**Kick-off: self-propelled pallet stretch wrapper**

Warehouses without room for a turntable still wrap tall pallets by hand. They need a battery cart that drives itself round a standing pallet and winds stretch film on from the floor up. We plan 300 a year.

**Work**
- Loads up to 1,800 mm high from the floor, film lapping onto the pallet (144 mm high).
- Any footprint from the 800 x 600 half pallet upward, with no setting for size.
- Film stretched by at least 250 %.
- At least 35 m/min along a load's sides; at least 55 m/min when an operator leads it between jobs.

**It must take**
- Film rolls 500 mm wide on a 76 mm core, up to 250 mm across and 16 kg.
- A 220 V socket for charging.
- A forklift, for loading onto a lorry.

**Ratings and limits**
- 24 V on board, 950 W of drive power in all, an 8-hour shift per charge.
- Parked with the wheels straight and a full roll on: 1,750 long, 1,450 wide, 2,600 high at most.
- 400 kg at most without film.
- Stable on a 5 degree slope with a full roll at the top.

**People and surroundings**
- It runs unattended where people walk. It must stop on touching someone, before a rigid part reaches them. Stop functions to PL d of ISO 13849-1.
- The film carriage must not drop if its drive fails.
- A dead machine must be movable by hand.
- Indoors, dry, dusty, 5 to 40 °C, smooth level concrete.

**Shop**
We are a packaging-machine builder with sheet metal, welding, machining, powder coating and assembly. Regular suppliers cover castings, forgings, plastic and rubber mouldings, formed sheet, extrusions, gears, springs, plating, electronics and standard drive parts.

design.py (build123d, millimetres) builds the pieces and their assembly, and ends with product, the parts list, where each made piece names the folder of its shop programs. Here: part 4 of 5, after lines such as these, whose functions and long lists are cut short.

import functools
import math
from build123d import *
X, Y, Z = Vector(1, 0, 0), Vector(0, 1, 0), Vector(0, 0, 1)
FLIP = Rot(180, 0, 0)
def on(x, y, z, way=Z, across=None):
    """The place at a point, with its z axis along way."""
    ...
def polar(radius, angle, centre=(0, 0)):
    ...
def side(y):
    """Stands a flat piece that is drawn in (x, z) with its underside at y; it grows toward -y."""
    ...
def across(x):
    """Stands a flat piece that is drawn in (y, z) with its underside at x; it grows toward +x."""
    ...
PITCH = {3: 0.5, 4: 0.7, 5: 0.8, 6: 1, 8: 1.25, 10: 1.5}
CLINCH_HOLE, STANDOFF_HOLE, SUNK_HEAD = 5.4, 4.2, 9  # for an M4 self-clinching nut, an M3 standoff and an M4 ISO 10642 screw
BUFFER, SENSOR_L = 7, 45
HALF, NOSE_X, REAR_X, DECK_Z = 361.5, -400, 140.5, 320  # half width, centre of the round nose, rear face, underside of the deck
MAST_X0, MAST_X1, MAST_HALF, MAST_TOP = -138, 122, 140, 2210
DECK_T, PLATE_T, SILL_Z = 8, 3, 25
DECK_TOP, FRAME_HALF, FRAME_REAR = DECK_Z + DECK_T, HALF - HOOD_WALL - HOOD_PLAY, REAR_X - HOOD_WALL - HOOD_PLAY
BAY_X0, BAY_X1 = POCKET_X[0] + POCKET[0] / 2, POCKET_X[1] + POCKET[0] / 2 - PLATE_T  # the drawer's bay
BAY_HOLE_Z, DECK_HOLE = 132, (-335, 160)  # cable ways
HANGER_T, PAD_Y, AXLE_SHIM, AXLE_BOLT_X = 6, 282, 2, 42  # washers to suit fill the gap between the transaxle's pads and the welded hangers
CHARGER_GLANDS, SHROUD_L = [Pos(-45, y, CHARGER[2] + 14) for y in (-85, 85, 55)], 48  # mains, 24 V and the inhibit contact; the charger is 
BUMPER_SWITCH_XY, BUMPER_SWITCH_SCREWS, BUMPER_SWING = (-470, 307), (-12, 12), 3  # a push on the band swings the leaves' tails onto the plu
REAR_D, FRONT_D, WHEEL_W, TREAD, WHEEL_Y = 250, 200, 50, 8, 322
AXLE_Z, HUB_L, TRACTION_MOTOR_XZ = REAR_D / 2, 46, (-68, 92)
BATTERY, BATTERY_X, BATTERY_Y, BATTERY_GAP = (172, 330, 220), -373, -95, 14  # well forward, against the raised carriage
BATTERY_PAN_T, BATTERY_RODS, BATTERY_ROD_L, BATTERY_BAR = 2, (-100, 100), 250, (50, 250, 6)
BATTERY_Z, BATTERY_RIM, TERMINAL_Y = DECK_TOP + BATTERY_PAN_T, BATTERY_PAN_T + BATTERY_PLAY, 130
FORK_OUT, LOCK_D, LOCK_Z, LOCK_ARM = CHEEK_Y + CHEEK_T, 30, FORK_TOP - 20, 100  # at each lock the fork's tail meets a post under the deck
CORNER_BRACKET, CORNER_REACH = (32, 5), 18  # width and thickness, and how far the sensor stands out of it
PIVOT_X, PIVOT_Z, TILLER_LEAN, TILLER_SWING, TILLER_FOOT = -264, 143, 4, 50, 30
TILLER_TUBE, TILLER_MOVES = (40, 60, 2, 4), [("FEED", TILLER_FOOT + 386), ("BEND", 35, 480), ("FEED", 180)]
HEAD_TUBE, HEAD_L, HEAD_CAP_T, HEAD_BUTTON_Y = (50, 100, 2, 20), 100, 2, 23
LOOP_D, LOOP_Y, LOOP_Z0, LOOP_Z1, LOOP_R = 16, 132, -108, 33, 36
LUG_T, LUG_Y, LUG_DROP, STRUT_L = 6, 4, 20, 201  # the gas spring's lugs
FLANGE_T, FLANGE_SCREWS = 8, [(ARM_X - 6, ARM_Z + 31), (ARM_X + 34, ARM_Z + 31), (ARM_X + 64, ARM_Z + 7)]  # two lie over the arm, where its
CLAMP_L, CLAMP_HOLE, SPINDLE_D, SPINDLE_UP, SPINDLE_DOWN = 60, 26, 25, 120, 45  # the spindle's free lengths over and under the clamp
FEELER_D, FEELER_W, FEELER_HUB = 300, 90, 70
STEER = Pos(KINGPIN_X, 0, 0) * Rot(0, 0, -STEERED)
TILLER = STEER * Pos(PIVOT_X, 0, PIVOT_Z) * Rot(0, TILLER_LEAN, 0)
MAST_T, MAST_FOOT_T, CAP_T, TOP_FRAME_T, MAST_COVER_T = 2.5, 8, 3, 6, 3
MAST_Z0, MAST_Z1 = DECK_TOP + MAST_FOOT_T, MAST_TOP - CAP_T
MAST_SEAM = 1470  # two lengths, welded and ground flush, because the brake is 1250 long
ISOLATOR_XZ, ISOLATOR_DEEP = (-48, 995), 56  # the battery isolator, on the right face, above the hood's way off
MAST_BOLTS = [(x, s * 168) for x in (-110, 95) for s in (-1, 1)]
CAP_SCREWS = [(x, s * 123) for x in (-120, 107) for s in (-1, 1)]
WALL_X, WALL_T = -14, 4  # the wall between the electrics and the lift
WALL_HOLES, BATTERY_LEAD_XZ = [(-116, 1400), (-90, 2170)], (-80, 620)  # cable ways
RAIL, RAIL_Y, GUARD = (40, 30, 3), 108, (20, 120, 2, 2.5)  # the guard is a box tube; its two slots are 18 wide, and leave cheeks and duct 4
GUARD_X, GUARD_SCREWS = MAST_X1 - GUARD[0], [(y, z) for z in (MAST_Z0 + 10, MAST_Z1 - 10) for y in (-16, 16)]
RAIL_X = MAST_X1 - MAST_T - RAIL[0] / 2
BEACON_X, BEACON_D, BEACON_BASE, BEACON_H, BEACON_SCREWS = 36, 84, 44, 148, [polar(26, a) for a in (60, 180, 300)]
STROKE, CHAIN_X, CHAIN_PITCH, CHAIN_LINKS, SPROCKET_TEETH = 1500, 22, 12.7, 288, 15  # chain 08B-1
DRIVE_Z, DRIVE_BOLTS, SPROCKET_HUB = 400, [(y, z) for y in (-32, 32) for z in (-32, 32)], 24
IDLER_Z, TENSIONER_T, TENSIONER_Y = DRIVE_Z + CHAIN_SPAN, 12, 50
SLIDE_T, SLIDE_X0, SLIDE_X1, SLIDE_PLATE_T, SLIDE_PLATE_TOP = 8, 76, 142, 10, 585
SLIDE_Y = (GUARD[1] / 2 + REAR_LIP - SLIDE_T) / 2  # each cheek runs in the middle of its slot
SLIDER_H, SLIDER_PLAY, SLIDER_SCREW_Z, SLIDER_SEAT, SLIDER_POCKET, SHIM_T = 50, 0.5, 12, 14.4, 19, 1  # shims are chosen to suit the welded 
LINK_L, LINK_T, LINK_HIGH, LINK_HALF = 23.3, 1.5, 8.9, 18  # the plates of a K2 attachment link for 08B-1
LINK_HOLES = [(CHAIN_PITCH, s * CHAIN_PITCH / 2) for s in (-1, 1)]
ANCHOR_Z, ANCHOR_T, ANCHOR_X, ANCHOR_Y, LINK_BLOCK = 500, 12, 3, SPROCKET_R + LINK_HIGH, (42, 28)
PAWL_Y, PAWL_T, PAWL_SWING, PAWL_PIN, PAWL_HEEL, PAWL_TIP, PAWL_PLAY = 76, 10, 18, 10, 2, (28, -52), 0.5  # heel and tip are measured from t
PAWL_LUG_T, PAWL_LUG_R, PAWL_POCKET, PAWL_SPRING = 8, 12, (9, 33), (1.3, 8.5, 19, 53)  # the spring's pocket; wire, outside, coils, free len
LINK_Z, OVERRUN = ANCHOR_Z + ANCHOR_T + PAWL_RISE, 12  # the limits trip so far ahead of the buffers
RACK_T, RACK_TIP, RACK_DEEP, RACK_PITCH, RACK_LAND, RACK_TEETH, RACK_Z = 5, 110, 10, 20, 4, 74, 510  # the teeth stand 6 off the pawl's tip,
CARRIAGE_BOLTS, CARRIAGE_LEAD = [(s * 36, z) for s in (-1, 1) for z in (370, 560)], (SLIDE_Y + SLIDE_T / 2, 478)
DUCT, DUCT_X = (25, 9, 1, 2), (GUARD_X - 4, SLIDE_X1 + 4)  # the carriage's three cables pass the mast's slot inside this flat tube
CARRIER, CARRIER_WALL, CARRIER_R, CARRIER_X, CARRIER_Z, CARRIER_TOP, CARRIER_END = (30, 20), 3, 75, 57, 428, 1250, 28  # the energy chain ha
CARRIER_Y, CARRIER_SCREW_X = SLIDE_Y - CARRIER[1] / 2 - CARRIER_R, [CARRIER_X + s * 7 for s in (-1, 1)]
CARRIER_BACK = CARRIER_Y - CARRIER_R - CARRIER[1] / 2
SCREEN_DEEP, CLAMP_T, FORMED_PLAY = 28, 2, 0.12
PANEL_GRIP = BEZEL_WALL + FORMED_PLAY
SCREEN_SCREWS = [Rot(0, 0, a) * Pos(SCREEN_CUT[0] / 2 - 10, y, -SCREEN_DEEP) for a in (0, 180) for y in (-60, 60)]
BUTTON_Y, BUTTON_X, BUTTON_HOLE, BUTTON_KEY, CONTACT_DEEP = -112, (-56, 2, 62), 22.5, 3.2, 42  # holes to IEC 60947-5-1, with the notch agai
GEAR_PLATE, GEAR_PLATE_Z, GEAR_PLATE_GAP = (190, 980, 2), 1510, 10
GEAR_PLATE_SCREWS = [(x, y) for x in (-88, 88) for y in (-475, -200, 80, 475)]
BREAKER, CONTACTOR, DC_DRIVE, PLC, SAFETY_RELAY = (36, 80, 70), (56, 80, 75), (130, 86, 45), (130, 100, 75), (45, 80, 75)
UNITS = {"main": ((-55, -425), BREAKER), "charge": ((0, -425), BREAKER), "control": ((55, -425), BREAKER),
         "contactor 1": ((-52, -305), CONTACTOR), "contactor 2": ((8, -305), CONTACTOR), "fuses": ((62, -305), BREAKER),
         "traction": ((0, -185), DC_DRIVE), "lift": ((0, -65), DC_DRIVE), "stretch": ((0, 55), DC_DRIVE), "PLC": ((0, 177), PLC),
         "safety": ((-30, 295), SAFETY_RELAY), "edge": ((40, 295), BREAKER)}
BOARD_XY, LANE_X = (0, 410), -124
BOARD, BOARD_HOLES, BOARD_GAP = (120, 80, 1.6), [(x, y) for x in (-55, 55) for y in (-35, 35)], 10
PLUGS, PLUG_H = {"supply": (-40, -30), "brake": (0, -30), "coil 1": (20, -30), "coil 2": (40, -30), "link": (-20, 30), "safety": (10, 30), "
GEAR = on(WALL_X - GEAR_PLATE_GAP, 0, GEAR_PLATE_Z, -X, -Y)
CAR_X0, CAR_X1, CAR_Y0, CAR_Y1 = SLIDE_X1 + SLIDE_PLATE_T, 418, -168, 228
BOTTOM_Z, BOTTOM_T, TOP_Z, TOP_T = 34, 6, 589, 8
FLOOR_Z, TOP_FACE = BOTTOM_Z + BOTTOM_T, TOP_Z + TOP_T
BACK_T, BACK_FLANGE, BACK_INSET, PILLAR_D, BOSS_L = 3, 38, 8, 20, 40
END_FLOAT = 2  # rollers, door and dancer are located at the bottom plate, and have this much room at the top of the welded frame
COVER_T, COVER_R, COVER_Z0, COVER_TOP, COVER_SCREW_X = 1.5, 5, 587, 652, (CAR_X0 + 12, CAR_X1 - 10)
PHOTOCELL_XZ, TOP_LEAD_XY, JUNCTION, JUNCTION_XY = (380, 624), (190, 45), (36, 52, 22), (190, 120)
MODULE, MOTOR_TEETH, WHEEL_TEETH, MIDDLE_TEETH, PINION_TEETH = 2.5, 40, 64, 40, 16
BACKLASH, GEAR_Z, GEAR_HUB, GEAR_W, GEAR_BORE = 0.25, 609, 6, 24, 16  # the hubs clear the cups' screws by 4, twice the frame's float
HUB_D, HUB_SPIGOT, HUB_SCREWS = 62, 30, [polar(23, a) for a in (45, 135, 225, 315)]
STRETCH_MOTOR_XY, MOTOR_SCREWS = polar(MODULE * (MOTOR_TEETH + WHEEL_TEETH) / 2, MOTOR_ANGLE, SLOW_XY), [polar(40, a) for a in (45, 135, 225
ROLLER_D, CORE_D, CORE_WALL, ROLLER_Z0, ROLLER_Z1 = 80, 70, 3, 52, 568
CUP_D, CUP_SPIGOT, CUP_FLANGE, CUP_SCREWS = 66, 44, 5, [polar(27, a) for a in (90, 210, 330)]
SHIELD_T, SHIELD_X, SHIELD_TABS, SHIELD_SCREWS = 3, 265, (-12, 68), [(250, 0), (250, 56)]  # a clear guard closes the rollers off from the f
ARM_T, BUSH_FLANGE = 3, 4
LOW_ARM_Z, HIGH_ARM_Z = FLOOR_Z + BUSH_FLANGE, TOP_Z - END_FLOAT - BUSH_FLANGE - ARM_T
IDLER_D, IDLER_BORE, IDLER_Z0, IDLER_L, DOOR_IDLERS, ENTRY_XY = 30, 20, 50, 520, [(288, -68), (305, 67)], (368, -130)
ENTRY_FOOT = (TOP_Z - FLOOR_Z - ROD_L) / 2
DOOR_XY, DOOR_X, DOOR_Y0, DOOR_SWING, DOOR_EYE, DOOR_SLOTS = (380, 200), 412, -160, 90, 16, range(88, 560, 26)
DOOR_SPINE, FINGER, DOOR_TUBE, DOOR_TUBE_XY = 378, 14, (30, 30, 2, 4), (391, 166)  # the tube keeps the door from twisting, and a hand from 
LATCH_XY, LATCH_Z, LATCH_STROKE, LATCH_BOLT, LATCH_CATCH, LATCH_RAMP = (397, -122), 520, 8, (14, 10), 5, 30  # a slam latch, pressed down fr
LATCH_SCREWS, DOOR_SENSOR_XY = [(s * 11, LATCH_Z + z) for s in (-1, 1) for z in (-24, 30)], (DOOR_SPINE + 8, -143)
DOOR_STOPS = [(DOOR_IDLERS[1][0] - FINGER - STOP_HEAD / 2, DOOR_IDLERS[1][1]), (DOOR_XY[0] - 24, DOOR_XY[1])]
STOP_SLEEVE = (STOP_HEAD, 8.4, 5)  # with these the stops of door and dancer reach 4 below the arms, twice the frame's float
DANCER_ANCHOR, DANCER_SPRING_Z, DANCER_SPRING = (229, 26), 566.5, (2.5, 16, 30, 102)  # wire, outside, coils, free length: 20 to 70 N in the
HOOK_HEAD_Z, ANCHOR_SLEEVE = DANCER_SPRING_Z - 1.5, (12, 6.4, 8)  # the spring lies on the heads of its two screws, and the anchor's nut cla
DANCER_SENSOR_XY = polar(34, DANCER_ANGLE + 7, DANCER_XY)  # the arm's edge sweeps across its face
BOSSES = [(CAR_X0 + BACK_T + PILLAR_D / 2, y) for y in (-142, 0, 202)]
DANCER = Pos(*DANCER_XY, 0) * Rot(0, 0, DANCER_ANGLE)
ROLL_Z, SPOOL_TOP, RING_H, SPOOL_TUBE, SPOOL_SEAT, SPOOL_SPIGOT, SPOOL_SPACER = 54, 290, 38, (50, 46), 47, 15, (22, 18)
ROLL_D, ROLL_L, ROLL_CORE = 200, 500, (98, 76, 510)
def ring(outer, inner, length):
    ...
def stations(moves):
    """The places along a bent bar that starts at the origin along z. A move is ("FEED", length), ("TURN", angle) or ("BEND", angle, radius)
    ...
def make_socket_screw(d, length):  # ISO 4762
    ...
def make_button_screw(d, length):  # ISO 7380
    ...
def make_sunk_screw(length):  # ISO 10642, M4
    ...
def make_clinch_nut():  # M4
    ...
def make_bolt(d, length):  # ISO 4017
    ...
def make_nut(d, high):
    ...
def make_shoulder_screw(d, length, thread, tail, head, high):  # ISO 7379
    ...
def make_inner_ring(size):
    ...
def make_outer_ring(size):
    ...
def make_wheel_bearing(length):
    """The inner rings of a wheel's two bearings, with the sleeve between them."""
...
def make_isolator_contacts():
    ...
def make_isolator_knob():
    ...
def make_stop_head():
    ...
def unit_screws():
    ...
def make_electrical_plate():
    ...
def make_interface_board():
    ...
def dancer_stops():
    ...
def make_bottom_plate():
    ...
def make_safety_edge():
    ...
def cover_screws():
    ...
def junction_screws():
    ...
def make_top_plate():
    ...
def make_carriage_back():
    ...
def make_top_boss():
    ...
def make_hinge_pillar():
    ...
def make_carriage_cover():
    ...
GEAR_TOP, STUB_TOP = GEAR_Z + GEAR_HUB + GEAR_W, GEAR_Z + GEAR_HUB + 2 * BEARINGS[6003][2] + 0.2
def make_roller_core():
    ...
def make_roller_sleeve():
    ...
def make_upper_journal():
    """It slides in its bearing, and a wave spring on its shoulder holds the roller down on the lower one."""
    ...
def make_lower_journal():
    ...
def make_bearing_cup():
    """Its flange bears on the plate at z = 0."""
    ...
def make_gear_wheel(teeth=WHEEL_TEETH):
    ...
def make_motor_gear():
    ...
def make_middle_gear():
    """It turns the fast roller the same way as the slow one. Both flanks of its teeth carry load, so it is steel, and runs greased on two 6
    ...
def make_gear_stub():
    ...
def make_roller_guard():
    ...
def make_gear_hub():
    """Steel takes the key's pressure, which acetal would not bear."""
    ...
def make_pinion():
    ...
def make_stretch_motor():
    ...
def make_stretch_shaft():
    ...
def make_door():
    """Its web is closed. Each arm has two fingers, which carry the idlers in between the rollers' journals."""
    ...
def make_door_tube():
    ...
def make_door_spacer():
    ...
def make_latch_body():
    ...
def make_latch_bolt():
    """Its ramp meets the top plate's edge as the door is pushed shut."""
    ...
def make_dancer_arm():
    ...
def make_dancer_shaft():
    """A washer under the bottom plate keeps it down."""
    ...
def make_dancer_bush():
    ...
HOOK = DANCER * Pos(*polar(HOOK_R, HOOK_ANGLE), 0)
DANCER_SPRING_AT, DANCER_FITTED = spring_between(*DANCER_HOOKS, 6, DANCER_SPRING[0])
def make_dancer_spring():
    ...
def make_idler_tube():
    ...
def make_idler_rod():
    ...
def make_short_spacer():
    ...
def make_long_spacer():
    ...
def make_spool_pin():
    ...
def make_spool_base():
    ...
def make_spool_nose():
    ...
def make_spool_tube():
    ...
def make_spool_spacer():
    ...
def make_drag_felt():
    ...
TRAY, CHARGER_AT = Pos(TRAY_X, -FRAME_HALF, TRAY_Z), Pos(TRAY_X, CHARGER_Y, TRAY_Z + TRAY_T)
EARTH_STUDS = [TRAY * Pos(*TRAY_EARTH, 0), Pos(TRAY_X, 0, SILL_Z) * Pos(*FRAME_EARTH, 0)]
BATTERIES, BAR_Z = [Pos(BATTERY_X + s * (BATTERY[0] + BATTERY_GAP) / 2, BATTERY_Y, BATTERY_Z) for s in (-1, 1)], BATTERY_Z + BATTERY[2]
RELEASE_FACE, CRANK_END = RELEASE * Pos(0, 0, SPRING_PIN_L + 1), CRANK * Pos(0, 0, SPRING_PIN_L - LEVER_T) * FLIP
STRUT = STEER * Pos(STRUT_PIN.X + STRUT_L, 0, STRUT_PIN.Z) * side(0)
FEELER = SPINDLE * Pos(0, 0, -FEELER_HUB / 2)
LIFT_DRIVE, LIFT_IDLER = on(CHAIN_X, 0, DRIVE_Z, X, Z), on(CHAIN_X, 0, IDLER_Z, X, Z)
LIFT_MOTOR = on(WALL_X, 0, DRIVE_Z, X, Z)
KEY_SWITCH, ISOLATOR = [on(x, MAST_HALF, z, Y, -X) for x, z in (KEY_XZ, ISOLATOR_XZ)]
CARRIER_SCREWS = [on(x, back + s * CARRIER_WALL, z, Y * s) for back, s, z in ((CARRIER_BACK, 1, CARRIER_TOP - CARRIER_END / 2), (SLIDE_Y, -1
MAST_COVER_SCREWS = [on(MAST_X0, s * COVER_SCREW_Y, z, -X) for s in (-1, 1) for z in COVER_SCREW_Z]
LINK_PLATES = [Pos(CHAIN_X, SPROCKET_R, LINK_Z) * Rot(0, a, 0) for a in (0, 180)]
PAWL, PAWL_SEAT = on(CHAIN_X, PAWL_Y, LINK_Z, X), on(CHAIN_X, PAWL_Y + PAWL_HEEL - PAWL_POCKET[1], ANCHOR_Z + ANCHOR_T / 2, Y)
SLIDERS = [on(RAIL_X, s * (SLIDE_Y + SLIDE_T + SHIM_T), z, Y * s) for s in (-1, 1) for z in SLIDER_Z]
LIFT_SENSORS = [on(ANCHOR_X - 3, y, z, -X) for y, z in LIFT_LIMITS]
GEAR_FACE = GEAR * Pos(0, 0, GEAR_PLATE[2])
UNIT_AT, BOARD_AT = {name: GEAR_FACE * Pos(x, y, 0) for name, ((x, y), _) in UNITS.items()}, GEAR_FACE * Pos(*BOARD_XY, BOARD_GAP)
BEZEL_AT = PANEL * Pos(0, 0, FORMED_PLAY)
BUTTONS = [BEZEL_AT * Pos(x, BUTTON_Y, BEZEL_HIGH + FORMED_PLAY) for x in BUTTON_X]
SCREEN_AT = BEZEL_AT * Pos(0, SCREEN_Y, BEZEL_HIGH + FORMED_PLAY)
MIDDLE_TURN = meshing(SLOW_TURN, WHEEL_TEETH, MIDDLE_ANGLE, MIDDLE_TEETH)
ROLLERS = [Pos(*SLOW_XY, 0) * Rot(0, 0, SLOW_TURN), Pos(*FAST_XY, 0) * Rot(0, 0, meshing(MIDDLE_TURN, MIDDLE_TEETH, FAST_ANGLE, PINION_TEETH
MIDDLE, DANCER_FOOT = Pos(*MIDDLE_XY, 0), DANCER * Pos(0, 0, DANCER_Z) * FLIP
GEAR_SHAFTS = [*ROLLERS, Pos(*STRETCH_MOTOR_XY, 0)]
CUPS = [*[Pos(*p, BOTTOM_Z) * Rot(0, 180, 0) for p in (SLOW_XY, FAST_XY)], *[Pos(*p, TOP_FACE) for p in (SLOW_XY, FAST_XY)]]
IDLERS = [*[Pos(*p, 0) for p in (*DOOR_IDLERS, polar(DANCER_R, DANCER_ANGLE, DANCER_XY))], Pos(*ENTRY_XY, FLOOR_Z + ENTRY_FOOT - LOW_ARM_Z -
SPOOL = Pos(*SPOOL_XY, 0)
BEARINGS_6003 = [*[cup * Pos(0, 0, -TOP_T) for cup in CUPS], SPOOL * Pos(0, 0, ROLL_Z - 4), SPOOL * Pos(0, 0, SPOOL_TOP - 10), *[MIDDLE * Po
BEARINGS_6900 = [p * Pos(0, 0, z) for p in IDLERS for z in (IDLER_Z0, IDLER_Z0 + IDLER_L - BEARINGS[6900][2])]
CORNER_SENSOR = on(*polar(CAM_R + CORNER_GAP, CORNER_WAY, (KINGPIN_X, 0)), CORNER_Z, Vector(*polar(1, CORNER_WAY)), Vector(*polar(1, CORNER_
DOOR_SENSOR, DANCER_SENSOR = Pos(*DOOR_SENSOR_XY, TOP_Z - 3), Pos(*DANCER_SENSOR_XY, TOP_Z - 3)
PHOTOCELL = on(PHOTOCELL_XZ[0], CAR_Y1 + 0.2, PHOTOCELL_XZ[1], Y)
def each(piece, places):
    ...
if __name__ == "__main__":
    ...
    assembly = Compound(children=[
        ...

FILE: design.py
        *each(make_grip_loop(), [HEAD * on(0, s * HEAD_TUBE[1] / 2, LOOP_Z1, Y * s, -Z) for s in (-1, 1)]),  # Grip loop
        STRUT * make_strut_tube(),  # Gas spring tube-1
        STRUT * make_strut_rod(),  # Gas spring rod-1
        *each(make_shoulder_screw(6, 8, 5, 9.5, 10, 4.5), [STRUT * Pos(x, 0, -LUG_Y) for x in (0, -STRUT_L)]),  # Strut screw
        STEER * side(FORK_OUT + FLANGE_T) * make_feeler_flange(),  # Feeler flange-1
        *each(make_socket_screw(8, 16), [STEER * on(x, FORK_OUT + FLANGE_T, z, Y) for x, z in FLANGE_SCREWS]),  # Feeler screw
        STUB * make_feeler_stub(),  # Feeler stub-1
        ARM * make_feeler_arm(),  # Feeler arm-1
        CLAMP * make_spindle_clamp(),  # Spindle clamp-1
        CLAMP * Pos(0, 0, CLAMP_HOLE + SPINDLE_D / 2 - 0.05 + 30) * make_star_knob(),  # Star knob-1
        SPINDLE * make_feeler_spindle(),  # Feeler spindle-1
        SPINDLE * Pos(0, 0, SPINDLE_TOP) * make_spindle_grip(),  # Spindle grip-1
        SPINDLE * Pos(0, 0, -FEELER_HUB) * make_wheel_bearing(FEELER_HUB),  # Feeler bearing-1
        FEELER * make_feeler_rim(),  # Feeler rim-1
        FEELER * make_feeler_tyre(),  # Feeler tyre-1
        Pos(0, 0, DECK_TOP) * make_mast_foot(),  # Mast foot-1
        make_mast_left(),  # Mast left-1
        make_mast_right(),  # Mast right-1
        *each(make_mast_upper(), [Location(), Pos(0, 0, MAST_SEAM + MAST_Z1) * FLIP]),  # Mast upper
        across(WALL_X) * make_mast_wall(),  # Mast wall-1
        on(BATTERY_LEAD_XZ[0], MAST_HALF, BATTERY_LEAD_XZ[1], -Y) * make_grommet(40, MAST_T),  # Mast grommet-1
        *each(make_grommet(22, WALL_T), [on(WALL_X, y, z, X) for y, z in WALL_HOLES]),  # Wall grommet
        *each(make_grommet(22, PLATE_T), [on(BAY_X0, s * BUMPER_SWITCH_XY[1], BAY_HOLE_Z, -X) for s in (-1, 1)]),  # Bay grommet
        on(CAR_X0, *CARRIAGE_LEAD, X) * make_grommet(32, BACK_T),  # Carriage grommet-1
        Pos(*DECK_HOLE, DECK_Z) * make_grommet(25, DECK_T),  # Deck grommet-1
        Pos(*TOP_LEAD_XY, TOP_Z) * make_grommet(18, TOP_T),  # Top grommet-1
        *each(make_rail(), [Pos(RAIL_X, s * RAIL_Y, MAST_Z0) * Rot(0, 0, 90 + 90 * s) for s in (-1, 1)]),  # Rail
        Pos(0, 0, MAST_Z1 - TOP_FRAME_T) * make_top_frame(),  # Top frame-1
        *each(make_socket_screw(8, 16), [Pos(x, y, MAST_Z0) for x, y in MAST_BOLTS]),  # Mast screw
        Pos(0, 0, MAST_Z1) * make_mast_cap(),  # Mast cap-1
        *each(make_socket_screw(6, 12), [Pos(x, y, MAST_TOP) for x, y in CAP_SCREWS]),  # Cap screw
        across(MAST_X0) * make_mast_cover(),  # Mast cover-1
        *each(make_sunk_screw(8), MAST_COVER_SCREWS),  # Mast cover screw
        *each(make_clinch_nut(), [p * FLIP * Pos(0, 0, MAST_COVER_T + MAST_T) for p in MAST_COVER_SCREWS]),  # Mast nut
        Pos(GUARD_X + GUARD[0] / 2, 0, MAST_Z0 + 1) * make_chain_guard(),  # Chain guard-1
        *each(make_button_screw(4, 12), [on(MAST_X1, y, z, X) for y, z in GUARD_SCREWS]),  # Guard screw
        KEY_SWITCH * make_button_body(29.5),  # Key switch body-1
        KEY_SWITCH * Pos(0, 0, PANEL_GRIP - MAST_T) * make_key_contacts(),  # Key switch contacts-1
        KEY_SWITCH * make_switch_key(),  # Switch key-1
        ISOLATOR * make_isolator_body(),  # Isolator body-1
        ISOLATOR * Pos(0, 0, PANEL_GRIP - MAST_T) * make_isolator_contacts(),  # Isolator contacts-1
        ISOLATOR * make_isolator_knob(),  # Isolator knob-1
        Pos(BEACON_X, 0, MAST_TOP) * make_beacon_base(),  # Beacon base-1
        Pos(BEACON_X, 0, MAST_TOP) * make_beacon_lens(),  # Beacon lens-1
        *each(make_button_screw(4, 12), [Pos(BEACON_X + x, y, MAST_Z1) * FLIP for x, y in BEACON_SCREWS]),  # Beacon screw
        *each(make_buffer(), [Pos(GUARD_X - 12, s * (SLIDE_Y + SLIDE_T / 2), z) * turn for z, turn in ((MAST_Z0, FLIP), (MAST_Z1, Location())) for s in (-1, 1)]),  # Lift buffer
        LIFT_MOTOR * make_lift_motor(),  # Lift motor-1
        LIFT_MOTOR * make_lift_shaft(),  # Lift shaft-1
        *each(make_socket_screw(8, 16), [LIFT_MOTOR * Pos(x, y, WALL_T) for x, y in DRIVE_BOLTS]),  # Lift motor screw
        LIFT_DRIVE * on(6.5, 0, -10.9, X, Z) * make_key(6, 6, 20),  # Sprocket key-1
        LIFT_DRIVE * make_drive_sprocket(),  # Drive sprocket-1
        LIFT_DRIVE * make_chain(),  # Lift chain-1
        on(WALL_X + WALL_T, 0, IDLER_Z, X) * make_tensioner(),  # Tensioner-1
        on(WALL_X + WALL_T, 0, IDLER_Z, X) * make_idler_stub(),  # Idler stub-1
        LIFT_IDLER * Pos(0, 0, -6) * ring(24, 17, 12),  # Idler sprocket bearing-1
        LIFT_IDLER * Rot(0, 0, 180) * make_idler_sprocket(),  # Idler sprocket-1
        *each(make_socket_screw(8, 25), [on(WALL_X + WALL_T + TENSIONER_T, s * TENSIONER_Y, IDLER_Z - 15, X) for s in (-1, 1)]),  # Tensioner screw
        *each(make_lock_nut(8, 6.8, 9.2), [on(WALL_X, s * TENSIONER_Y, IDLER_Z - 15, -X) for s in (-1, 1)]),  # Tensioner nut
        *each(make_socket_screw(6, 45), [Pos(x, y, MAST_Z1) for x, y in adjusters()]),  # Chain adjuster
        *each(ring(25, 6.4, 1.5), [LIFT_DRIVE * Pos(0, 0, 3.6), LIFT_IDLER * Pos(0, 0, 6), *[p * Pos(0, 0, GEAR_TOP) for p in GEAR_SHAFTS], MIDDLE * Pos(0, 0, STUB_TOP), CRANK_END, DANCER_FOOT]),  # End washer
        *each(make_socket_screw(6, 12), [LIFT_DRIVE * Pos(0, 0, 5.1), LIFT_IDLER * Pos(0, 0, 7.5), *[p * Pos(0, 0, GEAR_TOP + 1.5) for p in GEAR_SHAFTS], MIDDLE * Pos(0, 0, STUB_TOP + 1.5), *[p * Pos(0, 0, 1.5) for p in (CRANK_END, DANCER_FOOT)]]),  # End screw
        *each(make_sensor(SENSOR_L), LIFT_SENSORS),  # Proximity switch
        DOOR_SENSOR * make_sensor(SENSOR_L),  # Door switch-1
        DANCER_SENSOR * make_sensor(SENSOR_L),  # Dancer sensor-1
        PHOTOCELL * Pos(0, 0, 12) * FLIP * make_sensor(SENSOR_L),  # Photocell-1

        *each(make_nut(12, 6), [CORNER_SENSOR * Pos(0, 0, CORNER_REACH + CORNER_BRACKET[1]), *[p * Pos(0, 0, ANCHOR_X - 3 - WALL_X) for p in LIFT_SENSORS], Pos(*DOOR_SENSOR_XY, TOP_FACE), Pos(*DANCER_SENSOR_XY, TOP_FACE), PHOTOCELL * FLIP, PHOTOCELL * Pos(0, 0, COVER_T)]),  # Sensor nut
        side(-SLIDE_Y) * make_slide_cheek(),  # Slide cheek-1
        side(SLIDE_Y + SLIDE_T) * make_cable_cheek(),  # Cable cheek-1
        on(DUCT_X[0], *CARRIAGE_LEAD, X, Z) * make_cable_duct(),  # Cable duct-1
        side(CARRIER_BACK) * make_carrier_lug(),  # Carrier lug-1
        make_energy_chain(),  # Energy chain-1
        make_energy_chain_end(),  # Energy chain end-1
        *each(make_button_screw(4, 8), CARRIER_SCREWS),  # Carrier screw
        across(SLIDE_X1) * make_slide_plate(),  # Slide plate-1
        Pos(0, 0, ANCHOR_Z) * make_chain_anchor(),  # Chain anchor-1
        PAWL * Pos(0, 0, PAWL_T / 2 + PAWL_PLAY) * make_pawl_lug(),  # Pawl lug-1
        PAWL * Pos(0, 0, -PAWL_T / 2 - PAWL_PLAY - PAWL_LUG_T) * make_pawl_eye(),  # Pawl eye-1
        PAWL * Pos(0, 0, -PAWL_T / 2) * make_pawl(),  # Pawl-1
        PAWL * Pos(0, 0, PAWL_T / 2 + PAWL_PLAY) * FLIP * make_shoulder_screw(PAWL_PIN, 20, 8, 13, 16, 7),  # Pawl screw-1
        PAWL_SEAT * make_pawl_spring(),  # Pawl spring-1
        Pos(0, 0, RACK_Z) * across(CHAIN_X - RACK_T / 2) * make_catch_rack(),  # Catch rack-1
        Pos(CHAIN_X, 0, LINK_Z) * side(ANCHOR_Y + ANCHOR_T) * make_link_block(),  # Link block-1
        *each(make_link_plate(), LINK_PLATES),  # Link plate
        *each(make_socket_screw(4, 10), [p * on(x, LINK_HIGH - LINK_T, z, -Y) for p in LINK_PLATES for x, z in LINK_HOLES]),  # Link screw
        *each(make_slider_shim(), [p * Pos(0, 0, -SHIM_T) for p in SLIDERS]),  # Slider shim
        *each(make_slider(), SLIDERS),  # Slider
        *each(ring(18, 6.4, 1.6), [p * Pos(0, s * SLIDER_SCREW_Z, SLIDER_SEAT) for p in SLIDERS for s in (-1, 1)]),  # Slider washer
        *each(make_socket_screw(6, 25), [p * Pos(0, s * SLIDER_SCREW_Z, SLIDER_SEAT + 1.6) for p in SLIDERS for s in (-1, 1)]),  # Slider screw
        *each(ring(8, 4.3, GEAR_PLATE_GAP), [GEAR * Pos(x, y, -GEAR_PLATE_GAP) for x, y in GEAR_PLATE_SCREWS]),  # Plate spacer
        GEAR * make_electrical_plate(),  # Electrical plate-1
        *each(make_socket_screw(4, 16), [GEAR_FACE * Pos(x, y, 0) for x, y in GEAR_PLATE_SCREWS]),  # Plate screw
        UNIT_AT["main"] * make_unit(*BREAKER),  # Main breaker-1
        UNIT_AT["charge"] * make_unit(*BREAKER),  # Charge breaker-1
        UNIT_AT["control"] * make_unit(*BREAKER),  # Control breaker-1
        *each(make_unit(*CONTACTOR), [UNIT_AT[f"contactor {k}"] for k in (1, 2)]),  # Contactor
        UNIT_AT["fuses"] * make_unit(*BREAKER),  # Motor fuses-1
        *each(make_unit(*DC_DRIVE), [UNIT_AT[name] for name in ("traction", "lift", "stretch")]),  # DC drive
        UNIT_AT["PLC"] * make_unit(*PLC),  # PLC-1
        UNIT_AT["safety"] * make_unit(*SAFETY_RELAY),  # Safety relay-1
        UNIT_AT["edge"] * make_unit(*BREAKER),  # Edge relay-1
        *each(make_socket_screw(4, 10), [*[GEAR_FACE * Pos(x, y, 4) for x, y in unit_screws()], *[Pos(x, y, TOP_FACE + 4) for x, y in junction_screws()]]),  # Unit screw
        *each(make_clinch_nut(), [GEAR * Pos(x, y, 0) * FLIP for x, y in unit_screws()]),  # Unit nut
        *each(ring(STANDOFF_HOLE, 3, BOARD_GAP + GEAR_PLATE[2]), [GEAR * Pos(*BOARD_XY, 0) * Pos(x, y, 0) for x, y in BOARD_HOLES]),  # Standoff
        BOARD_AT * make_interface_board(),  # Interface board-1
        *each(make_button_screw(3, 6), [BOARD_AT * Pos(x, y, BOARD[2]) for x, y in BOARD_HOLES]),  # Board screw
        BEZEL_AT * make_bezel(),  # Bezel-1
        *each(make_button_screw(4, 12), [BEZEL_AT * p for p in bezel_screws()]),  # Bezel screw
        SCREEN_AT * make_screen(),  # Touch screen-1
        SCREEN_AT * Pos(0, 0, 4) * make_screen_glass(),  # Screen glass-1
        *each(make_screen_clamp(), [SCREEN_AT * p * Pos(0, 0, -CLAMP_T) for p in SCREEN_SCREWS]),  # Screen clamp
        *each(make_button_screw(4, 10), [SCREEN_AT * p * Pos(0, 0, -CLAMP_T) * FLIP for p in SCREEN_SCREWS]),  # Screen screw
        *each(make_button_body(29.5), BUTTONS[:2]),  # Button body
        *each(make_contact_block(), BUTTONS[:2]),  # Button contacts
        BUTTONS[2] * make_contact_block(),  # Stop contacts-1
        BUTTONS[0] * make_button_cap(),  # Reset button-1
        BUTTONS[1] * make_button_cap(),  # Start button-1
        BUTTONS[2] * make_button_body(60),  # Stop button body-1
        BUTTONS[2] * make_stop_head(),  # Stop button-1
        Pos(0, 0, BOTTOM_Z) * make_bottom_plate(),  # Bottom plate-1
        make_carriage_back(),  # Carriage back-1
        Pos(0, 0, BOTTOM_Z) * make_safety_edge(),  # Safety edge-1
        *each(make_top_boss(), [Pos(*p, TOP_Z - BOSS_L) for p in BOSSES]),  # Top boss
        Pos(*DOOR_XY, BOTTOM_Z) * make_hinge_pillar(),  # Hinge pillar-1
        *each(make_socket_screw(10, 16), [on(CAR_X0 + BACK_T, y, z, X) for y, z in CARRIAGE_BOLTS]),  # Carriage screw
        Pos(0, 0, TOP_Z) * make_top_plate(),  # Top plate-1
        *each(make_socket_screw(8, 20), [Pos(*p, TOP_FACE) for p in (*BOSSES, DOOR_XY)]),  # Pillar screw
        *each(ring(*STOP_SLEEVE), [Pos(*p, TOP_Z) * FLIP for p in DOOR_STOPS + dancer_stops()]),  # Stop sleeve
        *each(make_socket_screw(8, 25), [Pos(*p, TOP_Z - STOP_SLEEVE[2]) * FLIP for p in DOOR_STOPS + dancer_stops()]),  # Carriage stop
        *each(make_lock_nut(8, 6.8, 9.2), [Pos(*p, TOP_FACE) for p in DOOR_STOPS + dancer_stops()]),  # Stop nut
        Pos(*JUNCTION_XY, TOP_FACE) * make_unit(*JUNCTION),  # Terminal block-1
        make_carriage_cover(),  # Carriage cover-1
        *each(make_button_screw(4, 10), cover_screws()),  # Cover screw
        *each(make_bearing_cup(), CUPS),  # Bearing cup
        *each(make_button_screw(5, 12), [cup * Pos(x, y, CUP_FLANGE) for cup in CUPS for x, y in CUP_SCREWS]),  # Cup screw
        *each(make_inner_ring(6003), BEARINGS_6003),  # Roller inner ring
        *each(make_outer_ring(6003), BEARINGS_6003),  # Roller outer ring
        *each(make_roller_core(), [p * Pos(0, 0, ROLLER_Z0) for p in ROLLERS]),  # Roller core
        *each(make_roller_sleeve(), [p * Pos(0, 0, ROLLER_Z0) for p in ROLLERS]),  # Roller sleeve
        *each(make_upper_journal(), ROLLERS),  # Upper journal
        *each(ring(22, 17.4, END_FLOAT), [p * Pos(0, 0, TOP_Z - END_FLOAT) for p in ROLLERS]),  # Wave spring
        *each(make_lower_journal(), ROLLERS),  # Lower journal
        Pos(*STRETCH_MOTOR_XY, TOP_Z) * make_stretch_motor(),  # Stretch motor-1
        GEAR_SHAFTS[2] * make_stretch_shaft(),  # Stretch shaft-1
        *each(make_socket_screw(6, 20), [GEAR_SHAFTS[2] * Pos(x, y, TOP_FACE) for x, y in MOTOR_SCREWS]),  # Stretch motor screw
        *each(make_key(5, 5, 25), [p * on(5, 0, GEAR_Z + 15.5, X, Z) for p in GEAR_SHAFTS]),  # Gear key
        ROLLERS[0] * Pos(0, 0, GEAR_Z) * make_gear_wheel(),  # Gear wheel-1
        GEAR_SHAFTS[2] * Pos(0, 0, GEAR_Z) * make_motor_gear(),  # Motor gear-1
        MIDDLE * Pos(0, 0, GEAR_Z) * Rot(0, 0, MIDDLE_TURN) * make_middle_gear(),  # Middle gear-1
        MIDDLE * make_gear_stub(),  # Gear stub-1
        *each(make_gear_hub(), [p * Pos(0, 0, GEAR_Z) for p in GEAR_SHAFTS[::2]]),  # Gear hub
        *each(make_socket_screw(6, 30), [p * Pos(x, y, GEAR_TOP) for p in GEAR_SHAFTS[::2] for x, y in HUB_SCREWS]),  # Hub screw
        ROLLERS[1] * Pos(0, 0, GEAR_Z) * make_pinion(),  # Pinion-1
        make_roller_guard(),  # Roller guard-1
        *each(make_button_screw(4, 10), [Pos(x, y, z) * turn for z, turn in ((FLOOR_Z + SHIELD_T, Location()), (TOP_Z - SHIELD_T, FLIP)) for x, y in SHIELD_SCREWS]),  # Roller guard screw
        make_door(),  # Door-1
        Pos(*DOOR_TUBE_XY, LOW_ARM_Z + ARM_T) * make_door_tube(),  # Door tube-1
        *each(make_door_spacer(), [Pos(*DOOR_XY, z) for z in (FLOOR_Z + 0.1, HIGH_ARM_Z + ARM_T)]),  # Door spacer
        Pos(*LATCH_XY, 0) * make_latch_body(),  # Latch body-1
        Pos(*LATCH_XY, 0) * make_latch_bolt(),  # Latch bolt-1
        *each(make_button_screw(4, 10), [on(DOOR_X, LATCH_XY[1] + y, z, X) for y, z in LATCH_SCREWS]),  # Latch screw
        *each(make_dancer_arm(), [DANCER * Pos(0, 0, z) for z in (LOW_ARM_Z, HIGH_ARM_Z)]),  # Dancer arm
        DANCER_FOOT * FLIP * make_dancer_shaft(),  # Dancer shaft-1
        *each(make_dancer_bush(), [DANCER * Pos(0, 0, FLOOR_Z), DANCER * Pos(0, 0, TOP_Z) * FLIP]),  # Dancer bush
        HOOK * Pos(0, 0, HOOK_HEAD_Z) * FLIP * make_socket_screw(6, 20),  # Dancer hook-1
        Pos(*DANCER_ANCHOR, HOOK_HEAD_Z) * FLIP * make_socket_screw(6, 35),  # Dancer anchor-1
        Pos(*DANCER_ANCHOR, TOP_Z) * FLIP * ring(*ANCHOR_SLEEVE),  # Anchor sleeve-1
        *each(make_nut(6, 3), [HOOK * Pos(0, 0, HIGH_ARM_Z) * FLIP, Pos(*DANCER_ANCHOR, TOP_Z - ANCHOR_SLEEVE[2]) * FLIP]),  # Hook nut
        DANCER_SPRING_AT * make_dancer_spring(),  # Dancer spring-1
        *each(make_idler_tube(), [p * Pos(0, 0, IDLER_Z0) for p in IDLERS]),  # Idler tube
        *each(make_idler_rod(), [p * Pos(0, 0, LOW_ARM_Z + ARM_T) for p in IDLERS]),  # Idler rod
        *each(make_inner_ring(6900), BEARINGS_6900),  # Idler inner ring
        *each(make_outer_ring(6900), BEARINGS_6900),  # Idler outer ring
        *each(make_short_spacer(), [p * Pos(0, 0, LOW_ARM_Z + ARM_T) for p in IDLERS]),  # Short spacer
        *each(make_long_spacer(), [p * Pos(0, 0, IDLER_Z0 + IDLER_L) for p in IDLERS]),  # Long spacer
        *each(make_button_screw(5, 12), [p * end for p in IDLERS[:3] for end in (Pos(0, 0, LOW_ARM_Z) * FLIP, Pos(0, 0, HIGH_ARM_Z + ARM_T))]),  # Idler screw
        *each(ring(12, 5.3, ENTRY_FOOT), [Pos(*ENTRY_XY, z) for z in (FLOOR_Z, TOP_Z - ENTRY_FOOT)]),  # Entry spacer
        *each(make_button_screw(5, 25), [Pos(*ENTRY_XY, BOTTOM_Z) * FLIP, Pos(*ENTRY_XY, TOP_FACE)]),  # Entry screw
        SPOOL * make_spool_pin(),  # Spool pin-1
        SPOOL * Pos(0, 0, BOTTOM_Z) * FLIP * make_bolt(10, 20),  # Spool bolt-1
        SPOOL * Pos(0, 0, FLOOR_Z) * make_drag_felt(),  # Drag felt-1
        SPOOL * make_spool_base(),  # Spool base-1
        SPOOL * Pos(0, 0, ROLL_Z + RING_H) * make_spool_tube(),  # Spool tube-1
        SPOOL * Pos(0, 0, ROLL_Z + 6) * make_spool_spacer(),  # Spool spacer-1
        SPOOL * make_spool_nose(),  # Spool nose-1
        SPOOL * Pos(0, 0, ROLL_Z) * ring(*ROLL_CORE),  # Film core-1
        SPOOL * Pos(0, 0, ROLL_Z + (ROLL_CORE[2] - ROLL_L) / 2) * ring(ROLL_D, ROLL_CORE[0], ROLL_L),  # Film-1
        make_hood(),  # Hood-1
        *each(make_hood_bush(), hood_screws()),  # Hood bush
        *each(make_button_screw(4, 16), [p * Pos(0, 0, 2) for p in hood_screws()]),  # Hood screw
        make_shoulder(),  # Shoulder-1
        make_lid_tape(),  # Lid tape-1
        make_lid(),  # Lid-1
    ])

    BLUE, GREY, ZINC, STEEL, ACETAL = "#1437b4 paint", "#c9c8cc plastic", "zinc steel", "mild steel S235", "acetal (POM)"
    ALUMINIUM = "aluminium 5052-H32"  # for what sits high or rides up the mast

    def made(names, material, finish):
        return {name: {"folder": name.lower().replace(" ", "_"), "material": material, "finish": finish} for name in names.split(", ")}

    def bought(what, material, finish, grams, *threads, **more):
        return {"bought": what, "material": material, "finish": finish, "grams": grams, **({"threads": list(threads)} if threads else {}), **more}

    def thread(male, d, place, depth, pitch=None):
        return {"male": male, "d": d, "pitch": pitch or PITCH[d], "from": list(place.position), "to": list((place * Pos(0, 0, -depth)).position)}

    def c(*names):
        """Copies by name: "Pin" is Pin-1, and "Pin:2-4" is Pin-2 to Pin-4."""
        spans = [(name, [int(k) for k in (span or "1").split("-")]) for name, _, span in (n.partition(":") for part in names for n in part.split(", "))]
        return [f"{name}-{k}" for name, span in spans for k in range(span[0], span[-1] + 1)]

    def joined(kind, first, others):
        return [[*c(first), other, kind] for other in c(others)]

    def put(names, way=None, travel=60):
        return {"put": [names] if names.startswith("@") else c(names), **({"from": list(way), "travel": travel} if way else {})}

    def group(name, *steps):
        return {"group": name, "steps": list(steps)}

    def at(place, x=0, y=0, z=0):
        return list((place * Pos(x, y, z)).position)

    def way(place):
        return place.z_axis.direction

    def hinge(name, parent, place, span=None, **more):
        return {"name": name, "type": "hinge", "on": parent, "moves": name, "at": at(place), "axis": list(way(place)), **({"range": span} if span else {}), **more}

    def slide(name, parent, place, span, **more):
        return {**hinge(name, parent, place, span, **more), "type": "slide"}

    def stop(joint, value, between):
        return {"joint": joint, "at": value, "between": c(between)}

    def cable(d, *path, finish="black rubber"):
        """A cable from corner to corner, bent at four diameters. A body's name in the path carries the corners after it."""
        body, corners, through = "chassis", [], []
        for p in path:
            if isinstance(p, str):
                body = p
            else:
                corners.append((body, p.position if isinstance(p, Location) else Vector(p)))
        legs = [b - a for (_, a), (_, b) in zip(corners, corners[1:])]
        for (body, p), a, b in zip(corners[1:], legs, legs[1:]):
            cut = min(4 * d * math.tan(math.radians(a.get_angle(b) / 2)), a.length * (0.48 if through else 0.9), b.length * (0.9 if b is legs[-1] else 0.48))
            through += [(body, p - a.normalized() * cut, a), (body, p + b.normalized() * cut, b)]
        return {"d": d, "finish": finish, "through": [[body, list(p), list(w.normalized())] for body, p, w in [(*corners[0], legs[0]), *through, (*corners[-1], legs[-1])]]}

    def pole(unit, side, k):
        """A terminal on the electrical plate; side 1 is the machine's left."""
        return (UNIT_AT[unit] * terminal(UNITS[unit][1], side, k)).position

    def plug(name):
        return (BOARD_AT * Pos(*PLUGS[name], BOARD[2] + PLUG_H)).position

    def lane(y, end, x=LANE_X):
        """From a lane that runs up the mast, behind its cover, to a terminal."""
        return (x, y, end.Z), end

    def over(y, end, x):
        """From a lane at the mast's side, over the units, to a terminal."""
        return (x, y, end.Z), (LANE_X + 6, end.Y + math.copysign(4, y), end.Z), end

    def hop(d, a, y, b):
        return cable(d, *lane(y, a)[::-1], *lane(y, b))

    def into_mast(x, z, outside, inside):
        x, z = BATTERY_LEAD_XZ[0] + x, BATTERY_LEAD_XZ[1] + z
        return (-190, outside, z), (x, outside, z), (x, inside, z), (x, inside, z + 80)

    def battery_post(k, s, rise, fuse=0):
        return [BATTERIES[k] * Pos(0, s * TERMINAL_Y, BATTERY[2] + 8 + z) for z in (fuse, rise)]

    def bridge(d, a, b, **more):
        return cable(d, a, (LANE_X, a.Y, a.Z), (LANE_X, b.Y, b.Z), b, **more)

    def carriage_loop(k, start):
        """The k-th cable's way from a terminal through the wall, the energy chain and the duct."""
        (hole_y, hole_z), (lead_y, lead_z), x = polar(4.5, 270 + 120 * k, WALL_HOLES[0]), CARRIAGE_LEAD, CARRIER_X + 7.5 * (k - 1)
        loop, z = [(x, *polar(CARRIER_R / math.cos(math.pi / 12), a, (CARRIER_Y, CARRIER_Z))) for a in range(195, 360, 30)], lead_z + 8 * (1 - k)
        front = LANE_X + 8 * (k > 0)
        return [start, (front, start.Y - 6, start.Z), (front, hole_y, start.Z), (front, hole_y, hole_z), (x, hole_y, hole_z), (x, CARRIER_Y - CARRIER_R, CARRIER_TOP + 50), "lift", *loop, (x, CARRIER_Y + CARRIER_R, z), (DUCT_X[0] - 5, lead_y, z)]

    def motor_lead(k, x):
        z = CARRIAGE_LEAD[1] + 8 * (1 - k)
        return *carriage_loop(k, pole("stretch", 1, k + 1)), (STRETCH_MOTOR_XY[0] + x, CARRIAGE_LEAD[0], z), (STRETCH_MOTOR_XY[0] + x, STRETCH_MOTOR_XY[1] + 60, z)

    def top_lead(dy, under, over):
        x, y = TOP_LEAD_XY
        return (x, y + dy, under), (x, y + dy, over)

    def earth_stud(k, rise):
        return [EARTH_STUDS[k] * Pos(0, 0, z) for z in (12, rise)]

    def key_contact(x, run, y=0):
        return [KEY_SWITCH * Pos(x, y, PANEL_GRIP - MAST_T - CONTACT_DEEP - z) for z in (0, run)]

    def isolator_stud(y, run):
        return [ISOLATOR * Pos(0, y, PANEL_GRIP - MAST_T - ISOLATOR_DEEP - z) for z in (0, run)]

    def gland(k, rise):
        return [CHARGER_AT * CHARGER_GLANDS[k] * Pos(0, 0, z) for z in (0, rise)]

    def wrapping(run, height):
        """The film leaves as fast as the machine travels."""
        turn, slow = lambda d: round(360 * run / math.pi / d), PINION_TEETH / WHEEL_TEETH
        return {"roll": run, "lift": height, "left front wheel": turn(FRONT_D), "right front wheel": turn(FRONT_D), "feeler wheel": -turn(FEELER_D), "spool": -slow * turn(ROLL_D),
                "idler 4": slow * turn(IDLER_D), "idler 1": -slow * turn(IDLER_D), "stretch drive": -PINION_TEETH / MOTOR_TEETH * turn(ROLLER_D), "idler 2": -turn(IDLER_D), "idler 3": -turn(IDLER_D)}

    def junction(side, k, z):
        end = (Pos(*JUNCTION_XY, TOP_FACE) * terminal(JUNCTION, side, k)).position
        return end, (end.X, end.Y, z)

    def on_plate(*corners):
        """A sensor's cable lies tied to the top plate, below the gears"""
        return [(x, y, TOP_FACE + 2) for x, y in corners]

    RIGHT, BACK = way(STEER * on(0, 0, 0, Y)), way(STEER * on(0, 0, 0, X))
    MOTOR_Z, (RUN, (_, ARC, ARC_R), _) = AXLE_Z + TRACTION_MOTOR_XZ[1], TILLER_MOVES
    TILLER_WAY = [TILLER * Pos(0, 0, -TILLER_FOOT) * p for p in stations([RUN, *[("BEND", ARC / 2, ARC_R)] * 2])[:0:-1]]
    TRANSAXLE = "differential transaxle, 24 V 400 W DC motor, 32:1 gearbox, spring brake 4 N m with hand release"
    LIFT_UNIT, STRETCH_UNIT = "worm gear motor, 24 V 200 W DC, self-locking gearbox 100:1, 17 rpm, with encoder", "gear motor, 24 V 350 W DC, planetary gearbox 25:1, 120 rpm"
    REAR_WHEEL, FRONT_WHEEL = "drive wheel 250 x 50, polyurethane on cast iron, bore 25 with keyway", "wheel 200 x 50, polyurethane on cast iron, ball bearings for a 20 axle"
    FEELER_WHEEL, STRUT_UNIT = "pneumatic wheel 300 x 90, steel rim, ball bearings for a 20 axle", "gas spring with eyes 8/18, stroke 60, length 205, 550 N, extension damped to 0.05 m/s over the whole stroke, in any position"
    HANDLE_UNIT, BEACON, HMI = "folding chest handle 90", "beacon 24 V 3 W, red, 84 across", "touch screen 7 inch 24 V 6 W"
    IDLER_UNIT, LATCH = "idler sprocket 08B-1, 15 teeth, with ball bearing, bore 17", "sprung slam latch with thumb piece, ramped bolt 14 x 10, stroke 8, 10 N"
    PUSH, STOP = "industrial push button 22 mm, 24 V, 1 NO, with coloured cap", "emergency stop button 22 mm, 2 NC, with yellow disc 60"
    BARREL, COLLAR = thread(True, 22, Pos(0, 0, -1), 13, 1.5), thread(False, 22, Pos(0, 0, -PANEL_GRIP), 13, 1.5)
    MAST_HALVES, WHEELS = ("Mast left", "Mast upper", "Mast right", "Mast upper:2"), {1: "Gear wheel", 2: "Motor gear"}
    M12 = thread(True, 12, Pos(0, 0, SENSOR_L - 3), SENSOR_L - 3.5, 1)
    KEY, BUMPER_SWITCH = "key selector switch 22 mm, off, on and a sprung third position, 4 NO, 24 V 6 A", "plunger limit switch, 2 NC with positive opening, 24 V 5 A, opens at 2, travel 6"
    RELEASE_DAMPER = "one-way rotary disc damper 70, 11 N m at 20 rpm, for a 20 shaft with flats"
    MASTER = "battery isolator switch 100 A, 48 V, for a 22 mm hole, with lockable knob"

    STANDARD = {  # a screw without a lock nut is set with thread locker, unless it only holds a cover or an electrical unit
        "Battery rod": "ROD M8x250", "Battery nut": "ISO7040 M8", "Axle bolt": "ISO4017 M10x25", "Axle shim": "ISO7089 M10", "Wheel screw": "ISO4762 M8x20", "Handle screw": "ISO7380 M4x10", "Drawer nut": "ISO10511 M4",
        "Charger stud": "STUD M4x12", "Earth stud": "STUD M4x12", "Earth nut": "ISO10511 M4", "Inlet screw": "ISO7380 M3x12", "Drawer stop": "ISO4762 M5x10", "Drawer magnet": "MAGNET 20x5",
        "Hinge bolt": "ISO4017 M6x140", "Hinge nut": "ISO7040 M6", "Band screw": "ISO7380 M5x6", "Switch screw": "ISO7380 M4x12", "Brake rod": "ROD M8x180", "Hanger screw": "ISO7380 M5x6",
        "Kingpin inner ring": "BEARING 6205", "Kingpin outer ring": "BEARING 6205", "Kingpin nut": "ISO4035 M20x1.5", "Stop screw": "ISO4762 M8x12", "Axle screw": "ISO4762 M8x16",
        "Nose bolt": "ISO4017 M8x90", "Nose nut": "ISO7040 M8", "Feeler screw": "ISO4762 M8x16", "Mast screw": "ISO4762 M8x16", "Cap screw": "ISO4762 M6x12", "Guard screw": "ISO7380 M4x12",
        "Mast cover screw": "ISO10642 M4x8", "Mast nut": "CLINCH M4", "Beacon screw": "ISO7380 M4x12", "Lift motor screw": "ISO4762 M8x16", "Link screw": "ISO4762 M4x10",
        "Tensioner screw": "ISO4762 M8x25", "Tensioner nut": "ISO7040 M8", "Chain adjuster": "ISO4762 M6x45", "End screw": "ISO4762 M6x12", "Sensor nut": "ISO4035 M12x1", "Slider screw": "ISO4762 M6x25",
        "Plate screw": "ISO4762 M4x16", "Unit screw": "ISO4762 M4x10", "Unit nut": "CLINCH M4", "Standoff": "STANDOFF M3x12", "Board screw": "ISO7380 M3x6", "Bezel screw": "ISO7380 M4x12", "Screen screw": "ISO7380 M4x10",
        "Carriage screw": "ISO4762 M10x16", "Pillar screw": "ISO4762 M8x20", "Carriage stop": "ISO4762 M8x25", "Stop nut": "ISO7040 M8", "Cover screw": "ISO7380 M4x10",
        "Cup screw": "ISO7380 M5x12", "Roller inner ring": "BEARING 6003", "Roller outer ring": "BEARING 6003", "Stretch motor screw": "ISO4762 M6x20", "Hub screw": "ISO4762 M6x30",
        "Dancer hook": "ISO4762 M6x20", "Dancer anchor": "ISO4762 M6x35", "Hook nut": "ISO4035 M6", "Idler inner ring": "BEARING 6900", "Idler outer ring": "BEARING 6900", "Idler screw": "ISO7380 M5x12",
        "Spool bolt": "ISO4017 M10x20", "Hood screw": "ISO7380 M4x16", "Lift buffer": "FOOT 20x7",
        "Carrier screw": "ISO7380 M4x8", "Roller guard screw": "ISO7380 M4x10", "Latch screw": "ISO7380 M4x10", "Entry screw": "ISO7380 M5x25",
        "Release stud": "ROD M8x20", "Damper screw": "ISO4762 M5x30", "Post screw": "ISO7380 M5x6"}

    def idler_steps(k):
        return group(f"idler {k}", put(f"Idler tube:{k}"), put(f"Idler inner ring:{2 * k - 1}, Idler outer ring:{2 * k - 1}", -Z), put(f"Idler rod:{k}", Z, 560),
                     put(f"Idler inner ring:{2 * k}, Idler outer ring:{2 * k}", Z), put(f"Short spacer:{k}", -Z), put(f"Long spacer:{k}", Z))

    def idler_fitting(k, side_way):
        return [put(f"@idler {k}", side_way, 150), put(f"Idler screw:{2 * k - 1}", -Z), put(f"Idler screw:{2 * k}", Z)]

    def idler_fixed(k):
        return c(f"Idler rod:{k}, Short spacer:{k}, Long spacer:{k}, Idler inner ring:{2 * k - 1}-{2 * k}")

    def gear(k):
        return c(f"Gear hub:{k}, {WHEELS[k]}, Hub screw:{4 * k - 3}-{4 * k}")

    def roller(k):
        return c(f"Roller core:{k}, Roller sleeve:{k}, Upper journal:{k}, Lower journal:{k}, Wave spring:{k}, Roller inner ring:{k}, Roller inner ring:{k + 2}, Gear key:{k}, End washer:{k + 2}, End screw:{k + 2}")

    product = {
        "name": "Self-propelled pallet stretch wrapper",
        "yearly": 300,
        "pieces": {
            **made("Side plate, Bulkhead, Rear plate, Bay floor, Bay cover, Axle hanger, Front pocket, Rear pocket, Corner post, Switch box, Nose band, Kingpin housing, Release bracket, Release bush, Sensor bracket, Leaf stop, Steering stop, Screw block, "
                   "Battery pan, Drawer front, Drawer tray, Drawer runner, Fork cheek, Feeler cheek, Fork step, Fork crown, Fork bar, Strut lug, Tiller tube, Tiller plug, Pivot sleeve, Head floor, Head tube, Head cap, Grip loop, "
                   "Feeler flange, Feeler stub, Feeler arm, Spindle clamp, Mast foot, Mast left, Mast right, Mast upper, Mast wall, Rail, Top frame, Mast cap, Carrier lug, "
                   "Slide cheek, Cable cheek, Cable duct, Slide plate, Chain anchor, Link block, Pawl lug, Pawl eye, Bottom plate, Carriage back, Top boss, Hinge pillar, Door, Door tube", STEEL, BLUE),
            **made("Mast cover, Top plate", ALUMINIUM, BLUE),
            **made("Chain guard", "aluminium 6061-T6", BLUE),
            "Deck": {**made("Deck", STEEL, BLUE)["Deck"], "threads": [thread(False, 8, Pos(BATTERY_X, BATTERY_Y + y, DECK_T), DECK_T) for y in BATTERY_RODS]},
            **made("Front axle, Kingpin, Catch rack, Pawl", "structural steel S355", BLUE),
            **made("Battery bar, Hinge leaf, Hinge knuckle, Hinge sleeve, Steering lever, Release lever, Release shaft, Release crank, Spring pin, Nose spacer, Kingpin spacer, Spool spacer, Tensioner, Idler stub, Dancer arm, Dancer shaft, Idler rod, Short spacer, Long spacer, "
                   "Roller core, Upper journal, Lower journal, Spool tube", STEEL, ZINC),
            **made("Pivot pin, Bearing cup, Gear hub, Gear stub, Spool pin", "free-cutting steel 11SMnPb30", ZINC),
            **made("Wheel washer", STEEL, "blackened steel"),
            **made("Feeler spindle, Pinion, Middle gear", "steel C45", "blackened steel"),
            **made("Carriage cover", ALUMINIUM, "#c9c8cc paint"),
            **made("Bumper band", "stainless spring steel 301", "#d8d8da paint"),
            **made("Roller guard", "PC", "clear"),
            **made("Electrical plate", ALUMINIUM, "aluminium"),
            **made("Screen clamp, Slider shim", "galvanised steel DX51D", ZINC),
            **made("Hood, Lid", "ABS", GREY),
            **made("Bezel", "ABS", "#b4b3b8 plastic"),
            **made("Shoulder", "ABS", "#1430a0 plastic"),
            **made("Slider, Gear wheel, Motor gear, Door spacer, Dancer bush", ACETAL, "#efe6cf plastic"),
            **made("Spool base, Spool nose", ACETAL, "black plastic"),
            **made("Idler tube", "aluminium 6061-T6", "aluminium"),
            **made("Roller sleeve", "rubber NBR", "#2e2c2c rubber"),
            **made("Drag felt", "felt", "grey felt"),
            **made("Steering spring, Dancer spring, Pawl spring", "spring steel", "steel"),
            **made("Interface board", "FR4", "green"),
            **{name: {"bought": what, **({"finish": BLUE if name == "Mast cover screw" else ZINC} if what.startswith("ISO") else {})} for name, what in STANDARD.items()},
            "Battery": bought("sealed AGM lead-acid battery 12 V 100 Ah", "lead in PP", "black plastic", 31000, *[thread(False, 8, Pos(0, s * TERMINAL_Y, BATTERY[2] + 8), 14) for s in (-1, 1)]),
            "Battery strip": bought("self-adhesive EPDM sponge strip 20 x 4, cut to length", "foam", "#2b2b2d rubber", 12),
            "Battery fuse": bought("battery terminal fuse 80 A, 58 V, with M8 stud", "ceramic", "red plastic", 45, thread(True, 8, Location(), 10)),
            "Transaxle": bought(TRANSAXLE, "aluminium", "black paint", 15000, *[thread(False, 10, on(k * AXLE_BOLT_X, s * PAD_Y, 0, Y * s), 20) for k in (-1, 1) for s in (-1, 1)]),
            "Half shaft": bought(TRANSAXLE, "steel", "steel", 1600, thread(False, 8, Pos(0, 0, HUB_L - 0.5), 21)),
            "Brake yoke": bought(TRANSAXLE, "steel", ZINC, 100, thread(False, 8, on(22, 0, 0, X), 16)),
            "Brake knob": bought("ball knob DIN 319 C32, M8", "bakelite", "red plastic", 22, thread(False, 8, FLIP, 14.5)),
            "Release knob": bought("ball knob DIN 319 C32, M8", "bakelite", "black plastic", 22, thread(False, 8, FLIP, 14.5)),
            "Damper case": bought(RELEASE_DAMPER, "steel", ZINC, 110),
            "Damper rotor": bought(RELEASE_DAMPER, "steel", "steel", 35),
            "Damper spacer": bought("spacer sleeve 10 x 5.3 x 20", "aluminium", "aluminium", 3),
            "Pocket stud": bought("weld stud M5 x 16, ISO 13918 PT, steel 4.8", STEEL, ZINC, 2),
            "Wheel key": bought("parallel key DIN6885 A 8 x 7 x 32, steel C45", "steel C45", "steel", 13),
            "Sprocket key": bought("parallel key DIN6885 A 6 x 6 x 20, steel C45", "steel C45", "steel", 5),
            "Gear key": bought("parallel key DIN6885 A 5 x 5 x 25, steel C45", "steel C45", "steel", 5),
            "Rear wheel centre": bought(REAR_WHEEL, "cast iron", "#29292b paint", 5200),
            "Rear tread": bought(REAR_WHEEL, "polyurethane", "#d6402c plastic", 360),
            "Front wheel centre": bought(FRONT_WHEEL, "cast iron", "#29292b paint", 3300),
            "Front tread": bought(FRONT_WHEEL, "polyurethane", "#d6402c plastic", 290),
            "Front wheel bearing": bought(FRONT_WHEEL, "steel", "steel", 140),
            "Feeler rim": bought(FEELER_WHEEL, "steel", "#9cc4e4 paint", 900),
            "Feeler tyre": bought(FEELER_WHEEL, "rubber", "black rubber", 1100),
            "Feeler bearing": bought(FEELER_WHEEL, "steel", "steel", 190),
            "Handle plate": bought(HANDLE_UNIT, "stainless steel 304", "stainless steel", 80),
            "Handle bail": bought(HANDLE_UNIT, "stainless steel 304", "stainless steel", 75),
            "Charging inlet": bought("mains inlet IEC 60320 C14, 250 V 10 A, with oval flange", "pa6", "black plastic", 12),
            "Inlet cap": bought("dust cap for an IEC 60320 C14 inlet", "rubber", "black rubber", 3),
            "Inlet shroud": bought("insulating terminal shroud with cord grip for an IEC 60320 C14 inlet", "pa6", "black plastic", 18, *[thread(False, 3, Pos(x, 0, 0), 8) for x in (-20, 20)]),
            "Charger": bought("sealed battery charger IP65, 220 V to 24 V 12 A, with cable glands, input fuse, thermal cut-out and drive inhibit contact", "aluminium", "black paint", 2200),
            "Lid tape": bought("self-adhesive foam tape 4 x 2, cut to length", "foam", "#2b2b2d rubber", 3),
            "Bumper trim": bought("clip-on edge trim 14 x 28 with steel clip core, for 1 mm sheet, cut to length", "rubber EPDM", "#39393b rubber", 510),
            "Bumper switch": bought(BUMPER_SWITCH, "pbt", "black plastic", 55, *[thread(False, 4, on(x, 0, 0, -Z), 12) for x in BUMPER_SWITCH_SCREWS]),
            "Switch plunger": bought(BUMPER_SWITCH, "steel", "steel", 7),
            "Safety edge": bought("self-adhesive safety edge 15 x 18, 8.2 kohm, switches at 2, gives 10 more, made up as a frame with a contact pad on one side, with lead", "rubber EPDM", "black rubber", 510),
            "Tiller buffer": bought("self-adhesive buffer 25 x 7", "polyurethane rubber", "#e6dcc0 rubber", 4),
            "Wave spring": bought("wave spring for a 17 shaft, 22 outside, free height 4, 30 N at 2", "spring steel", "steel", 1),
            "Kingpin shim": bought("shim ring 25 x 35 x 1, steel, DIN 988", "steel", "steel", 4),
            "Strut screw": bought("shoulder screw 6 x 8, M5, ISO 7379, 12.9", "alloy steel 12.9", "blackened steel", 6, thread(True, 5, Location(), 9.5)),
            "Pawl screw": bought("shoulder screw 10 x 20, M8, ISO 7379, 12.9", "alloy steel 12.9", "blackened steel", 26, thread(True, 8, Location(), 13)),
            "Corner sensor": bought("analogue inductive sensor M12 x 45, 24 V, 0 to 10 V over 0.5 to 6 mm", "brass", "nickel", 30, M12),
            "Proximity switch": bought("inductive proximity switch M12 x 45, 24 V, two-wire, range 6 mm", "brass", "nickel", 30, M12),
            "Door switch": bought("inductive safety switch M12 x 45, 24 V, two OSSD outputs, range 4 mm", "brass", "nickel", 30, M12),
            "Dancer sensor": bought("analogue inductive sensor M12 x 45, 24 V, 0 to 10 V over 0.5 to 6 mm", "brass", "nickel", 30, M12),
            "Photocell": bought("diffuse photoelectric sensor M12 x 45, 24 V, 1 m", "brass", "nickel", 30, M12),
            "Axle washer": bought("large or penny washer ISO7093 M8, 24 x 2, zinc steel", "steel", ZINC, 6),
            "Slider washer": bought("large or penny washer ISO7093 M6, 18 x 1.6, zinc steel", "steel", ZINC, 3),
            "End washer": bought("large or penny washer M6, 25 x 1.5, zinc steel", "steel", ZINC, 5),
            "Pivot circlip": bought("shaft circlip DIN 471 16 x 1, groove 15.2 x 1.1", "spring steel", "blackened spring steel", 0.8, flexible=True),
            "Tiller button": bought("panel push button 22 mm, momentary, raised, 1 NO, clip-in", "stainless steel 304", "stainless steel", 35),
            "Gas spring tube": bought(STRUT_UNIT, STEEL, "black paint", 85),
            "Gas spring rod": bought(STRUT_UNIT, "steel C35", "black paint", 45),
            "Star knob": bought("star knob 50, M10x30 stud, DIN 6336", "pa6, glass-filled", "black plastic", 63, thread(True, 10, Location(), 30)),
            "Spindle grip": bought("tapered handle 34 x 95, M10 stud", "bakelite", "black plastic", 75, thread(True, 10, Location(), 15)),
            "Beacon base": bought(BEACON, "ABS", "white plastic", 150, *[thread(False, 4, on(x, y, 0, -Z), 12) for x, y in BEACON_SCREWS]),
            "Beacon lens": bought(BEACON, "PC", "#d01010 plastic", 70),
            "Lift motor": bought(LIFT_UNIT, "aluminium", "grey paint", 5700, *[thread(False, 8, Pos(x, y, 0), 16) for x, y in DRIVE_BOLTS]),
            "Lift shaft": bought(LIFT_UNIT, "steel", "steel", 380, thread(False, 6, Pos(0, 0, CHAIN_X - WALL_X + 3.1), 18)),
            "Drive sprocket": bought("hub sprocket for 08B-1 chain, z 15, finished bore 20 with keyway", "steel C45", "steel", 330),
            "Idler sprocket": bought(IDLER_UNIT, "steel C45", "steel", 160),
            "Idler sprocket bearing": bought(IDLER_UNIT, "steel", "steel", 30),
